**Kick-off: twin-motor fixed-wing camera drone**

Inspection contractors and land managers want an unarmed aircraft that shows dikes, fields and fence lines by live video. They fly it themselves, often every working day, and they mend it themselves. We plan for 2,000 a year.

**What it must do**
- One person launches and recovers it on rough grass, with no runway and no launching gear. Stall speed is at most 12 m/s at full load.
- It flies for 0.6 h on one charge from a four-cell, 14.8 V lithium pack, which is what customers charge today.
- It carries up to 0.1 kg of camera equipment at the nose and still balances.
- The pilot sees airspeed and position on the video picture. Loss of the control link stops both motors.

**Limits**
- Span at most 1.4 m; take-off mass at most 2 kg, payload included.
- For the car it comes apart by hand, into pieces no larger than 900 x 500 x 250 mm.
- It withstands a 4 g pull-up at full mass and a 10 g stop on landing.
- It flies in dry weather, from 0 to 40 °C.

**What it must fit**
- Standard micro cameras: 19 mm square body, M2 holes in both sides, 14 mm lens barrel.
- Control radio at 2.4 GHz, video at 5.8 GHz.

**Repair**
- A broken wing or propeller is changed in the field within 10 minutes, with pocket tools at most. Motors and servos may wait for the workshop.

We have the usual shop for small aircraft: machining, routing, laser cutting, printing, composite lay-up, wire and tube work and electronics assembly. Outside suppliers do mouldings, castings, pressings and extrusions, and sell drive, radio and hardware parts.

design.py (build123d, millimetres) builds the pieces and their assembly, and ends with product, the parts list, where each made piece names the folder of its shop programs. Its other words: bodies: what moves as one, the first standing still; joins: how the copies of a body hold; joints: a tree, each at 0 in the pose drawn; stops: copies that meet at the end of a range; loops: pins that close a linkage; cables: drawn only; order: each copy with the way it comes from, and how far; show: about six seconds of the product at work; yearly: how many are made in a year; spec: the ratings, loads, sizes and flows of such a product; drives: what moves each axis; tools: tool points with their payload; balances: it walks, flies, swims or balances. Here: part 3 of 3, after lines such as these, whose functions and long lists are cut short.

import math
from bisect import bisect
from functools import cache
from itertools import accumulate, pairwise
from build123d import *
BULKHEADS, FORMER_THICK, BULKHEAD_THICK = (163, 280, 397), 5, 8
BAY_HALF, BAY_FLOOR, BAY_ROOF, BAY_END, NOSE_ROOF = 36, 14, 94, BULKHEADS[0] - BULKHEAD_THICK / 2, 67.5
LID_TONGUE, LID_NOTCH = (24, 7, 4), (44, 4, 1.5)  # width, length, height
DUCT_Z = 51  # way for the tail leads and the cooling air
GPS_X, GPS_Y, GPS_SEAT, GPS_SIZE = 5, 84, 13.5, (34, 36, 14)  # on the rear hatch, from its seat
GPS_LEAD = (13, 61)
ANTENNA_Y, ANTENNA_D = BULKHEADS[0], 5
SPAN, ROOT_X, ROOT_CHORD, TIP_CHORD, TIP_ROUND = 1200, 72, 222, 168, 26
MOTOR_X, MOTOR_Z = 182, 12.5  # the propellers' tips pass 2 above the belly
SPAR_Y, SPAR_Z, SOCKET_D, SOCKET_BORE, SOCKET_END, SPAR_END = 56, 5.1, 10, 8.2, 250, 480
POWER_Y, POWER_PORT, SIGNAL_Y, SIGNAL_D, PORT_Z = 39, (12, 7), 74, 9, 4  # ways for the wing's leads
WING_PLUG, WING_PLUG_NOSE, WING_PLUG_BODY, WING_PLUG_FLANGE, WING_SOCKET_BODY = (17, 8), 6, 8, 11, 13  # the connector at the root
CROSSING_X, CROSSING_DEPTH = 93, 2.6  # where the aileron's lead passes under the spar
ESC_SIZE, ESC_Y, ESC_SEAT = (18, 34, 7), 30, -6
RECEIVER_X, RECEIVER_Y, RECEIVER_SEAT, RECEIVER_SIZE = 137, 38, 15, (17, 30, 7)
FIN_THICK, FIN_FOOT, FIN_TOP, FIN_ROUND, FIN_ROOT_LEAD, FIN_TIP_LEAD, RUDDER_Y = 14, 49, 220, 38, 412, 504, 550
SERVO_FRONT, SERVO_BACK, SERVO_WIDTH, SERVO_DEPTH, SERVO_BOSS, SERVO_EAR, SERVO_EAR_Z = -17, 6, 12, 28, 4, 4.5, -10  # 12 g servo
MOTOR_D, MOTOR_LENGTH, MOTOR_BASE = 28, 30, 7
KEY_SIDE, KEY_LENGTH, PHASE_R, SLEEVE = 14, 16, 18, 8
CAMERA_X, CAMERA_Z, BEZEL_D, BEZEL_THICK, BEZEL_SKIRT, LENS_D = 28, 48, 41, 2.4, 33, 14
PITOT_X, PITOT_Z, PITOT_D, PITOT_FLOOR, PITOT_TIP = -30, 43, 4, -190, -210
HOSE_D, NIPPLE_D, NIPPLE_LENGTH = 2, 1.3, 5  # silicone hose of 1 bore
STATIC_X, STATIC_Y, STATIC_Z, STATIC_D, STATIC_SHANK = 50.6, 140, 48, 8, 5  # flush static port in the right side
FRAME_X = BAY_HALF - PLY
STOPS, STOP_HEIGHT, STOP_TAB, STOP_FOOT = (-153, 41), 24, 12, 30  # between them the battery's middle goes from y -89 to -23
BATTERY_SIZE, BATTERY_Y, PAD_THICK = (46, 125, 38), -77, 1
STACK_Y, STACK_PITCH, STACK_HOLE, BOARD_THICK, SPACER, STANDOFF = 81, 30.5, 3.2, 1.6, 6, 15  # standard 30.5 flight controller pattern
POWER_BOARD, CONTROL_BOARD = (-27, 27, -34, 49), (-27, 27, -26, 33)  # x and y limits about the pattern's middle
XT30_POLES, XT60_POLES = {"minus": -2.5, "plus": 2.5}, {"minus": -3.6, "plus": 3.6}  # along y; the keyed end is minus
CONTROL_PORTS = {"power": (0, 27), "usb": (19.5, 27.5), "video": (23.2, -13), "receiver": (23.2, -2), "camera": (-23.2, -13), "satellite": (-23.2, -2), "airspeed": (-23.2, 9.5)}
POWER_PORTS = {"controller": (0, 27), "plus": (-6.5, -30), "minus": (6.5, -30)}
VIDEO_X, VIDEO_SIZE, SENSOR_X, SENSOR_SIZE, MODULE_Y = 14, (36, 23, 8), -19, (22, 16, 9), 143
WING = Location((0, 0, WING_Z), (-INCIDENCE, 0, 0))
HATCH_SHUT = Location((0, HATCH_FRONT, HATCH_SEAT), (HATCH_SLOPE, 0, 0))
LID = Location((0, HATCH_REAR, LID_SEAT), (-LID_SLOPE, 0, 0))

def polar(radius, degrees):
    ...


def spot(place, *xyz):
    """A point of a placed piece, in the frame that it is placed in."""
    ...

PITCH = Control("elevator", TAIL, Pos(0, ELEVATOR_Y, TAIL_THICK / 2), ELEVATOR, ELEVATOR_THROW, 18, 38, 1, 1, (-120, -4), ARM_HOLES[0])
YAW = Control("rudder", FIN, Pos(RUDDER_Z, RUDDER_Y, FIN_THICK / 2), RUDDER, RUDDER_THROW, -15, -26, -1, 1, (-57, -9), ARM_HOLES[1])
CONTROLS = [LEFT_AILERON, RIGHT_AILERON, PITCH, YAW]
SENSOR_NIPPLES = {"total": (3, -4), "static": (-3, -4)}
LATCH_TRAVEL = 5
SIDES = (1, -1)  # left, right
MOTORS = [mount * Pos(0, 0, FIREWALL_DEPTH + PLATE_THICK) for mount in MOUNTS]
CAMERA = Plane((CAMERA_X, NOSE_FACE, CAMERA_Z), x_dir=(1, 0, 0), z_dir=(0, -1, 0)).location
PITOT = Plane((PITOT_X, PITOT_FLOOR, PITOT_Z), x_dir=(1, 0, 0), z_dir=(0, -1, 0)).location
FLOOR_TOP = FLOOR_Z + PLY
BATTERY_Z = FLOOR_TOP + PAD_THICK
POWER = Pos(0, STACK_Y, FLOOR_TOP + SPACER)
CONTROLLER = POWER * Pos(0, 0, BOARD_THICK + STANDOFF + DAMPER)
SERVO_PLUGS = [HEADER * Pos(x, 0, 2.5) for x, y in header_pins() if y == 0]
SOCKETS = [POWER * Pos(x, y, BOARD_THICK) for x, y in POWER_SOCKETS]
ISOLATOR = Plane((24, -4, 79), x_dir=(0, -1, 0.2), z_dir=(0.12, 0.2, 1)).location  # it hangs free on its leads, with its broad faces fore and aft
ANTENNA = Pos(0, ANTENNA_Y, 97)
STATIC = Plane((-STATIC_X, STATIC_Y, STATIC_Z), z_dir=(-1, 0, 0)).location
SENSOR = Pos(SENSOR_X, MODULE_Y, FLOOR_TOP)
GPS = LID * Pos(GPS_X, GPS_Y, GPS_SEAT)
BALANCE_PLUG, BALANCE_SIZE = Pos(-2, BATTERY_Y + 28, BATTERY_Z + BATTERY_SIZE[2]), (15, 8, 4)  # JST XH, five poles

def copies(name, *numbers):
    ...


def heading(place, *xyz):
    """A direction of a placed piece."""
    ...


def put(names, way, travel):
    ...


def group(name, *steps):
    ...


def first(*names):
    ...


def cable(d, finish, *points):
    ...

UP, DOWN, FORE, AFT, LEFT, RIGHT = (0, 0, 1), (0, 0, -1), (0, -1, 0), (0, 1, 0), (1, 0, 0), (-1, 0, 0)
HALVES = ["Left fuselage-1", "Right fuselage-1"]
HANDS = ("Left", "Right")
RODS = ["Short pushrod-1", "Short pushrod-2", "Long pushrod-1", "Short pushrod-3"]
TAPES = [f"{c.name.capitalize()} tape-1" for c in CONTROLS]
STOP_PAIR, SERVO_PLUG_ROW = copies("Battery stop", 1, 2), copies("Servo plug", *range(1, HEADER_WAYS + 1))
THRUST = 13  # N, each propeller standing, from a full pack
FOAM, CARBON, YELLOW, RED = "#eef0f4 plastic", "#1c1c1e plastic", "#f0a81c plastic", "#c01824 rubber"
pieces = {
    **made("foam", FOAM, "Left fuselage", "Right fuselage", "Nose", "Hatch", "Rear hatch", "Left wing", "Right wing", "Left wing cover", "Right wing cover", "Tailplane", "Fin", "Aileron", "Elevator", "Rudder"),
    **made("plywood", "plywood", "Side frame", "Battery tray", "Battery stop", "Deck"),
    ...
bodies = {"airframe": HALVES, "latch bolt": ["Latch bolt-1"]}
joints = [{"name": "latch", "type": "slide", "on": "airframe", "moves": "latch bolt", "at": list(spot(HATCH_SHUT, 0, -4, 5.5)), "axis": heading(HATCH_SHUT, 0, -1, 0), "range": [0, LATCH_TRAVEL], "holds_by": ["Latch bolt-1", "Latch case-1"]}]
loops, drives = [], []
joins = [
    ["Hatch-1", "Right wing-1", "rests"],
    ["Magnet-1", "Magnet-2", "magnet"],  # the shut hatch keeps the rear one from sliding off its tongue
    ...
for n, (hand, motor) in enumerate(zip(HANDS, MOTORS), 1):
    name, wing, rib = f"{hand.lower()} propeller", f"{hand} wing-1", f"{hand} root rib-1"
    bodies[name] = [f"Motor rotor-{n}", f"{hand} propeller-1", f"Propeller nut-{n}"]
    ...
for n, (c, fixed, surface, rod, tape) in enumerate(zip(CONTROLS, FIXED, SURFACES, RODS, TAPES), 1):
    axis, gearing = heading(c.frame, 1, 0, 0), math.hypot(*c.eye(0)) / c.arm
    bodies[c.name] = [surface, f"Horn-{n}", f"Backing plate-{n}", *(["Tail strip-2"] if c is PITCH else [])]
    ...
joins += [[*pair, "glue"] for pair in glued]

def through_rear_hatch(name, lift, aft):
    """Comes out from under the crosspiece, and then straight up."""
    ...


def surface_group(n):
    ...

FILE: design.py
def hang(n):
    """Sticks the tape round the fixed piece's edge, and the surface into the tape's other fold."""
    c = CONTROLS[n - 1]
    return [put(TAPES[n - 1], heading(c.frame, 0, 1, 1), 15), surface_group(n), put(f"@{c.name}", heading(c.place("surface"), 0, 2, -1), 70)]


def link(n):
    """Hooks a rod in and clamps it."""
    return [
        {"put": [RODS[n - 1]], "in_place": "threaded"},  # its Z-bend is rocked into the arm, and its end slid through the stopper
        put(f"Set screw-{n}", heading(CONTROLS[n - 1].place("stopper"), 0, 0, 1), 6),
    ]


def wing_group(n):
    hand, root, tip, four = HANDS[n - 1], (-SIDES[n - 1], 0, 0), (SIDES[n - 1], 0, 0), range(4 * n - 3, 4 * n + 1)
    below, ahead, behind = heading(WING, *DOWN), heading(WING, *FORE), heading(WING, *AFT)
    return group(
        f"{hand} wing", first(f"{hand} wing-1"),
        group(f"{hand} spar", first(f"Spar socket-{n}"), put(f"Outer spar-{n}", tip, 60)), put(f"@{hand} spar", below, 35),
        put(f"Rear spar-{n}", below, 30),
        # The nut is set in the mould, and the rib is moulded over it
        group(f"{hand} rib", first(f"Rib nut-{n}"), put(f"{hand} root rib-1", root, 40), put(f"Wing plug-{n}", tip, 12)), put(f"@{hand} rib", root, 50),
        put(f"Firewall-{n}", ahead, 25), put(f"{hand} wing cover-1", below, 25), put(f"Speed controller-{n}", below, 20), put([f"Servo-{n}", f"Servo arm-{n}"], below, 25),
        *hang(n), *link(n),
        group(
            f"{hand} motor", first(f"Motor stator-{n}", f"Motor winding-{n}", *copies("Motor bearing", 2 * n - 1, 2 * n), f"Motor rotor-{n}"),
            put(f"Motor plate-{n}", behind, 10), put(copies("Motor screw", *four), behind, 12),
        ),
        put(f"@{hand} motor", ahead, 15), put(copies("Plate screw", *four), ahead, 12),
    )


order = [
    group(
        "deck", first("Deck-1"), put(copies("Deck screw", 1, 2, 3, 4), DOWN, 20),
        put([*copies("Spacer", 1, 2, 3, 4), "Board rest-1", "Video transmitter-1", "Airspeed sensor-1"], UP, 20),
    ),
    group("tray", first("Battery tray-1"), put([*copies("Battery pad", 1, 2), *STOP_PAIR], UP, 10)),
    group("box", first("Side frame-2"), put("@deck", LEFT, 10), put("@tray", LEFT, 10), put("Side frame-1", LEFT, 10)),
    group("fin", first("Fin-1"), put("Fin strip-1", LEFT, 10), put(["Servo-4", "Servo arm-4"], LEFT, 25), *hang(4), *link(4)),
    group("left half", first(HALVES[0]), put("Wing socket-1", LEFT, 20), put(["Servo-3", "Servo arm-3"], LEFT, 40)),
    # The tail's leads, the antenna's lead and the static hose are laid while the fuselage is open
    first(HALVES[1]), put(["Wing socket-2", "Static port-1"], RIGHT, 20), put("@box", LEFT, 80),
    put(["Lower longeron-1", "Upper longeron-1", "Magnet-1"], LEFT, 10), put("Video antenna-1", UP, 30), put("@fin", LEFT, 20),
    put("@left half", LEFT, 60), put("Wing joiner-1", LEFT, 340), put("Belly skid-1", DOWN, 10),
    group(
        "nose", first("Nose-1"),
        group("camera", first("Camera bezel-1"), put("Camera-1", AFT, 30), put("Camera screw-1", LEFT, 8), put("Camera screw-2", RIGHT, 8)),
        put("@camera", FORE, 35), put("Pitot tube-1", FORE, 35),
    ),
    put("@nose", FORE, 20),
    group("tailplane", first("Tailplane-1"), put("Tail strip-1", DOWN, 10), *hang(3)), put("@tailplane", AFT, 120), *link(3),
    group("power board", first("Power board-1"), put(copies("Power socket", 1, 2), UP, 10)), through_rear_hatch("@power board", 12, 14.5),
    put(copies("Standoff", 1, 2, 3, 4), UP, 85), put(copies("Power plug", 1, 2), UP, 75),
    group("flight controller", first("Flight controller-1"), put(["Servo header-1", *copies("Grommet", 1, 2, 3, 4)], UP, 10)), through_rear_hatch("@flight controller", 5, 8),
    put(copies("Stack screw", 1, 2, 3, 4), UP, 70), *(put(plug, UP, 60) for plug in SERVO_PLUG_ROW),
    wing_group(1), wing_group(2), put("@Left wing", LEFT, 230), put("@Right wing", RIGHT, 230),
    *({"put": [f"Thumbscrew-{n}"], "path": [[-16 * side, 0, 0], [0, 0, 50]]} for n, side in enumerate(SIDES, 1)),
    put(["Latch case-1", "Latch bolt-1"], heading(HATCH_SHUT, *UP), 20), put("Radio receiver-1", UP, 30),
    group("rear hatch", first("Rear hatch-1"), put("Magnet-2", heading(LID, *DOWN), 6), put("Satellite receiver-1", heading(LID, *UP), 10)),
    {"put": ["@rear hatch"], "path": [heading(LID, 0, -LID_TONGUE[1] - 2, 0), [0, 0, 40]]},
    *(step for n, hand in enumerate(HANDS, 1) for step in (put(f"{hand} propeller-1", heading(WING, *FORE), 25), put(f"Propeller nut-{n}", heading(WING, *FORE), 15))),
    {"put": ["Battery-1"], "path": [[0, 0, 1], [0, 12, 0], [0, 0, 100]]}, {"put": ["Battery strap-1"], "in_place": "threaded"}, put("Balance plug-1", UP, 50),
    group("isolator", first("Battery plug-1"), put(["Inlet plug-1", "Plug cap-1"], heading(ISOLATOR, *UP), 12)), put("@isolator", UP, 50),
    put("Hatch-1", UP, 30),
]

BLACK, WHITE, GREY, ORANGE, LEMON = "black rubber", "white rubber", "#70757c rubber", "#e07820 rubber", "#e6d23c rubber"
POLES = (("minus", -1, BLACK), ("plus", 1, RED))
WING_POLE = 5  # the wing connector's power poles lie fore and aft of its signal poles


def port(board_place, at, height=6):
    return spot(board_place, *at, BOARD_THICK + height)


def from_port(name):
    """The start of a lead that rises from one of the flight controller's ports."""
    return [port(CONTROLLER, CONTROL_PORTS[name], height) for height in (6, 10)]


def from_header(way):
    return [spot(SERVO_PLUGS[way - 1], 0, 0, z) for z in (14, 17)]


def wing_cables(n):
    """Phases, supply and signals inside one wing, from the plug in its root rib."""
    side, control, motor = SIDES[n], CONTROLS[n], MOTORS[n]

    def w(x, y, z):
        return spot(WING, side * x, y, z)

    plug, esc_z, esc_side, esc_front = ROOT_X + WING_PLUG_BODY, ESC_SEAT - ESC_SIZE[2] / 2, MOTOR_X - ESC_SIZE[0] / 2, ESC_Y - ESC_SIZE[1] / 2
    runs = [cable(1.6, BLACK, spot(motor, k, -MOTOR_D / 2 + 0.2, 5), spot(motor, k, 1.1 - PHASE_R, 2.3), spot(motor, k, -PHASE_R, -2), spot(motor, k, -PHASE_R, -12), spot(WING, side * MOTOR_X + 2.2 * k, esc_front, esc_z)) for k in (-1.7, 0, 1.7)]
    for _, k, finish in POLES:
        y = POWER_Y + 2.5 * k
        runs.append(cable(3, finish, *(w(x, POWER_Y + WING_POLE * k, PORT_Z) for x in (plug, plug + 8)), w(plug + 35, y, PORT_Z), w(esc_side - 22, y, PORT_Z - 0.5), w(esc_side - 11, y, -2), w(esc_side, y, esc_z)))
    runs.append(cable(1.4, WHITE, w(plug, POWER_Y, PORT_Z + 2), w(plug + 35, POWER_Y, PORT_Z + 2), w(esc_side - 20, POWER_Y, PORT_Z + 1.5), w(esc_side - 9, POWER_Y, -1.5), w(esc_side, POWER_Y, esc_z + 2)))
    inlet, under = spot(control.hinge * control.servo, SERVO_FRONT + 2, 0, -SERVO_DEPTH), 1.2 - CROSSING_DEPTH
    crossing = [w(CROSSING_X - 6, POWER_Y - 0.5, 1.6), w(CROSSING_X - 0.5, POWER_Y + 4, 0), *(w(CROSSING_X, SPAR_Y + y, under) for y in (-7, 0, 8)), w(CROSSING_X + 1.5, SIGNAL_Y - 4, 0.5), w(CROSSING_X + 9, SIGNAL_Y, 3)]
    runs.append(cable(2, ORANGE, w(plug, POWER_Y, PORT_Z - 2), *crossing, w(CROSSING_X + 25, SIGNAL_Y, PORT_Z), w(abs(inlet.X) - 15, SIGNAL_Y, PORT_Z), spot(WING, *inlet)))
    return runs


def root_cables(n):
    """From a wing's socket through the side frame to the boards; they stay in when the wing comes off."""
    side, runs = SIDES[n], []

    def through_frame(y, z):
        return [spot(WING, side * x, POWER_Y + y, PORT_Z + z) for x in (ROOT_X - WING_SOCKET_BODY, BAY_HALF + 6, FRAME_X - 1)]

    for pole, k, finish in POLES:
        top, x, z = spot(SOCKETS[n], 0, XT30_POLES[pole], 14), 22 + 2 * k, 72.5 - 1.5 * k
        way = [(x + 3, POWER_Y + 4 + 3 * k, 77.5 + k), (x, SPAR_Y, z + 1), (x + 4, STACK_Y - 5, z), (x + 4, STACK_Y + 18, z), (x - 3, top.Y - 7, z - 4), (abs(top.X) + 1, top.Y - 0.5, 56)]
        runs.append(cable(3, finish, *through_frame(4 * k, 0), *((side * u, v, w) for u, v, w in way), top))
    for d, finish, way, z in ((1.4, WHITE, (6, 1)[n], 1.8), (2, ORANGE, (5, 2)[n], -1.5)):
        plug = from_header(way)
        x = abs(plug[0].X)
        runs.append(cable(d, finish, *through_frame(0, z), (side * 20, POWER_Y + 1, 82.5 + z), (side * (x + 9), SPAR_Y - 2, 73), (side * (x + 3), STACK_Y - 4, 75), (side * x, plug[0].Y - 5, 76), *plug[::-1]))
    return runs


def battery_cables(pole, k, finish):
    """From the pack to its plug, and from that one's mate in a loop to the power board, high enough for the pack to slide under."""
    pad, across = port(POWER, POWER_PORTS[pole], 0), XT60_POLES[pole]
    slack = [Vector(*polar(16 + 3 * k, angle), 45 + angle / 25) + (4, 6, 0) for angle in range(20, 181, 40)]
    pack = [(20 + across, -2.5, 51), *slack, (-12 - 3 * k, battery_end, battery_top - 6)]
    y = 4 - 2 * k  # minus lies behind plus
    loop = [(24 + 3 * k, y, 119 + k), (5, y, 129 + k), (-19, y, 118.5 + k), (-25 - k, y, 95), (-15 - 4 * k, 14 - k, 75), (pad.X - 3, 33, 70)]
    return [
        cable(3.6, finish, *(spot(ISOLATOR, 0, across, z) for z in (-9, -16)), *pack),
        cable(3.6, finish, *(spot(ISOLATOR, 0, across, z) for z in (22, 27)), *loop, pad + (0, -5, 32), pad + (0, 0, 18), pad),
    ]


def tail_cable(way, x, *end):
    top = from_header(way)
    return cable(2, ORANGE, *top, (top[0].X, top[0].Y + 5, 76), (x, STACK_Y + 36, 74), (x, MODULE_Y, DUCT_Z + 6), (x, BULKHEADS[0] + 10, DUCT_Z), (x, 340, DUCT_Z), *end)


def controller_core(x, finish):
    """One of the eight between the boards, round the rear edge of the upper one."""
    y, edge = CONTROL_PORTS["power"][1], CONTROL_BOARD[3]
    way = [port(POWER, (x, y)), port(POWER, (x, y + 2.5), 10), port(POWER, (x, edge + 3), 13), port(CONTROLLER, (x, edge + 6), 3), port(CONTROLLER, (x, edge + 5), 11.5), port(CONTROLLER, (x, edge - 1), 15), port(CONTROLLER, (x, y + 0.5), 11), port(CONTROLLER, (x, y))]
    return cable(1.3, finish, *way)


def receiver_core(k, finish):
    """Supply, ground, commands or telemetry; they lie side by side on the left wing."""
    end = spot(WING, RECEIVER_X - 3, RECEIVER_Y + RECEIVER_SIZE[1] / 2, RECEIVER_SEAT + 4)
    way = [*from_port("receiver"), (19, 66, 66), (16, 44, 70), (20, 33, 86), (29, 35, 99), (35, 41, 108.5), (42, 72, 106), (52, 90, 99), (72, 66, 96.5), (105, 72, 96), (RECEIVER_X - 6, 68, 96), end]
    return cable(0.8, finish, *(Vector(p) + Vector(0.6, 0.6, 0) * k for p in way))


def hose(kind, *way):
    """Ends on one of the airspeed sensor's nipples."""
    nipple = spot(SENSOR, *SENSOR_NIPPLES[kind], SENSOR_SIZE[2] + NIPPLE_LENGTH)
    return cable(HOSE_D, "clear", *way, nipple + (0, 0, 2), nipple)

# Rails
#   14.8 V, 46 A peak: battery, XT60 isolator, 14 AWG leads and the power board's shunts; for each motor a 30 A fuse, an XT30, 16 AWG leads and the wing connector
#   5 V for servos, 3 A (four stalled take 2.8 A): a converter of their own behind a 3 A fuse; two cores of the eight-way lead to the servo header
#   5 V for logic, 2 A (0.5 A used): second converter behind a 1 A fuse; the servos' rail and USB back it up through diodes
#   9 V, 2 A (0.35 A used): third converter behind a 1 A fuse, for camera and video transmitter
#   3.3 V, 0.2 A: regulator on the flight controller, for processor, gyroscope, barometer, display chip and log memory
# Drives and sensors
#   each motor (22 A peak): three phase wires from its 30 A speed controller, which senses back voltage and brakes; throttle from header ways 1 and 6
#   servos (0.7 A stalled, with their own potentiometer and driver): three-core leads from header ways 2 (right aileron), 3 (rudder), 4 (elevator), 5 (left aileron)
#   each wing connector: battery plus and minus, throttle, and the aileron's three cores; it mates as the wing slides home
#   radio receiver (commands and telemetry) and satellite receiver: serial ports; battery current and voltage: analogue inputs
#   airspeed sensor: I2C port, with one hose from the pitot tube and one from the static port
#   camera: supply and video to the flight controller, whose display chip adds the flight data; on to the transmitter, and by a coaxial lead to the antenna
#   set-up: USB-C socket, with a clamp against static on its data pair, and boot button on the flight controller, under the rear hatch
# Stop: the transmitter's disarm switch, or loss of its signal, cuts both throttles; pulling the XT60 cuts every rail.
battery_end = BATTERY_Y + BATTERY_SIZE[1] / 2
battery_top = BATTERY_Z + BATTERY_SIZE[2]
over_stops, video_top = FLOOR_TOP + STOP_HEIGHT + 2.5, FLOOR_TOP + VIDEO_SIZE[2]
cables = [
    *(run for n in (0, 1) for run in (*wing_cables(n), *root_cables(n))),
    *(run for pole in POLES for run in battery_cables(*pole)),
    cable(2.5, WHITE, spot(BALANCE_PLUG, 0, BALANCE_SIZE[1] / 2, 2), (-5, battery_end - 20, battery_top + 4), (-12, battery_end - 11, battery_top + 3.5), (-15, battery_end - 5, battery_top)),
    tail_cable(4, 3, (7, 372, 44), (9, 386, PITCH.place("servo").position.Z), spot(PITCH.place("servo"), SERVO_FRONT, 0, 4 - SERVO_DEPTH)),
    tail_cable(3, -3, (-1, 395, FIN_FOOT - 1), *((0.5, y, FIN_FOOT + z) for y, z in ((425, -2.5), (468, -3.2), (474, -3), (479, -0.8), (481, 4.5), (481, 11))), spot(YAW.place("servo"), SERVO_FRONT + 4, 0, -SERVO_DEPTH)),
    *(controller_core(x, finish) for x, finish in zip(range(-7, 8, 2), (RED, RED, ORANGE, LEMON, WHITE, GREY, BLACK, BLACK))),
    cable(2, LEMON, spot(CAMERA, 0, 0, -27), (CAMERA_X - 2, -168, CAMERA_Z + 1), (26, -152, 56), (20, -138, battery_top + 1.5), (0, -100, battery_top + 3), (-9, -66, battery_top + 8), (-24, -30, 84), (-29, -10, 76), (-30, 14, 65), (-28, 48, 66), (-24, 63, 67.5), *from_port("camera")[::-1]),
    cable(2, BLACK, *from_port("video"), (26, 71.5, 66), (31, 83, 65), (31, 98, 58), (31, 115, 52), (26, MODULE_Y - 9, 42), (24, MODULE_Y - 5, video_top)),
    cable(1.8, BLACK, (8, MODULE_Y + 7, video_top), (8, MODULE_Y + 9, 46), (5, ANTENNA_Y - 4, 61), (0, ANTENNA_Y, 75), spot(ANTENNA, 0, 0, -6)),
    cable(2, GREY, *from_port("satellite"), (-17, 74, 74), (-4, 68, 86), (10, 78, 86), (GPS_LEAD[0], 95, 85), *(spot(LID, GPS_LEAD[0], GPS_LEAD[1] + y, z) for y, z in ((-1.5, -2), (-1.4, GPS_SEAT - 1), (0.6, GPS_SEAT + 4))), spot(GPS, GPS_LEAD[0] - GPS_X, -GPS_SIZE[1] / 2, 6.5)),
    cable(2, BLACK, *from_port("airspeed"), (-25, 94, 66.5), (-30, 104, 66), (-29, 118, 60), (-26, MODULE_Y - 6, 54), (SENSOR_X - 3, MODULE_Y + 4, 43), spot(SENSOR, -3, 5, SENSOR_SIZE[2])),
    *(receiver_core(k, finish) for k, finish in ((-1.5, GREY), (-0.5, WHITE), (0.5, GREY), (1.5, BLACK))),
    cable(1.2, GREY, spot(WING, RECEIVER_X + 4, RECEIVER_Y + RECEIVER_SIZE[1] / 2, RECEIVER_SEAT + 4), (RECEIVER_X + 7, 78, 95.5), (RECEIVER_X + 18, 92, 94.5), (172, 96, 94.5)),  # its aerial
    hose("total", spot(PITOT, 0, 0, -10 - NIPPLE_LENGTH), (PITOT_X + 1, -168, PITOT_Z + 0.5), *((-29, y, over_stops) for y in (STOPS[0], -100, 0, STOPS[1])), (-31, 70, 45), (-30, 112, 44), (-22, MODULE_Y - 16, 48), (SENSOR_X + 2, MODULE_Y - 7, 46)),
    hose("static", spot(STATIC, 0, 0, -STATIC_SHANK - NIPPLE_LENGTH), (-31, STATIC_Y, STATIC_Z), (SENSOR_X - 5.5, STATIC_Y - 0.7, STATIC_Z - 2.5)),
]


def attitude(roll, pitch, yaw, turns):
    """Surface angles from neutral, with both propellers running."""
    angles = (roll, -roll, pitch, yaw)
    return {"move": {**{c.name: a - c.angle for c, a in zip(CONTROLS, angles)}, "left propeller": 360 * turns, "right propeller": -360 * turns}, "seconds": 1.2, "steady": True}


product = {
    "name": "Twin-motor fixed-wing camera drone",
    "yearly": 2000,
    "pieces": pieces,
    "bodies": bodies,
    "joins": joins,
    "joints": joints,
    "stops": [{"joint": "latch", "at": at, "between": ["Latch bolt-1", "Latch case-1"]} for at in (0, LATCH_TRAVEL)],
    "loops": loops,
    "drives": drives,
    "tools": [{"on": "Camera-1", "at": list(CAMERA.position), "payload_kg": 0.1}],
    "balances": True,
    "cables": cables,
    "order": order,
    "show": [attitude(0, 0, 0, 2), attitude(25, 10, 20, 5), attitude(-25, -20, -20, 8), attitude(0, 20, 0, 11), attitude(16, 18, -15, 14)],
    "spec": {
        "grams": 1400,
        "size": [SPAN, None, None],
        "volts": 14.8,
        "run_hours": 0.6,
        "loads": [{"on": f"Motor stator-{n}", "newtons": THRUST, "way": heading(WING, *FORE)} for n in (1, 2)],
    },
}
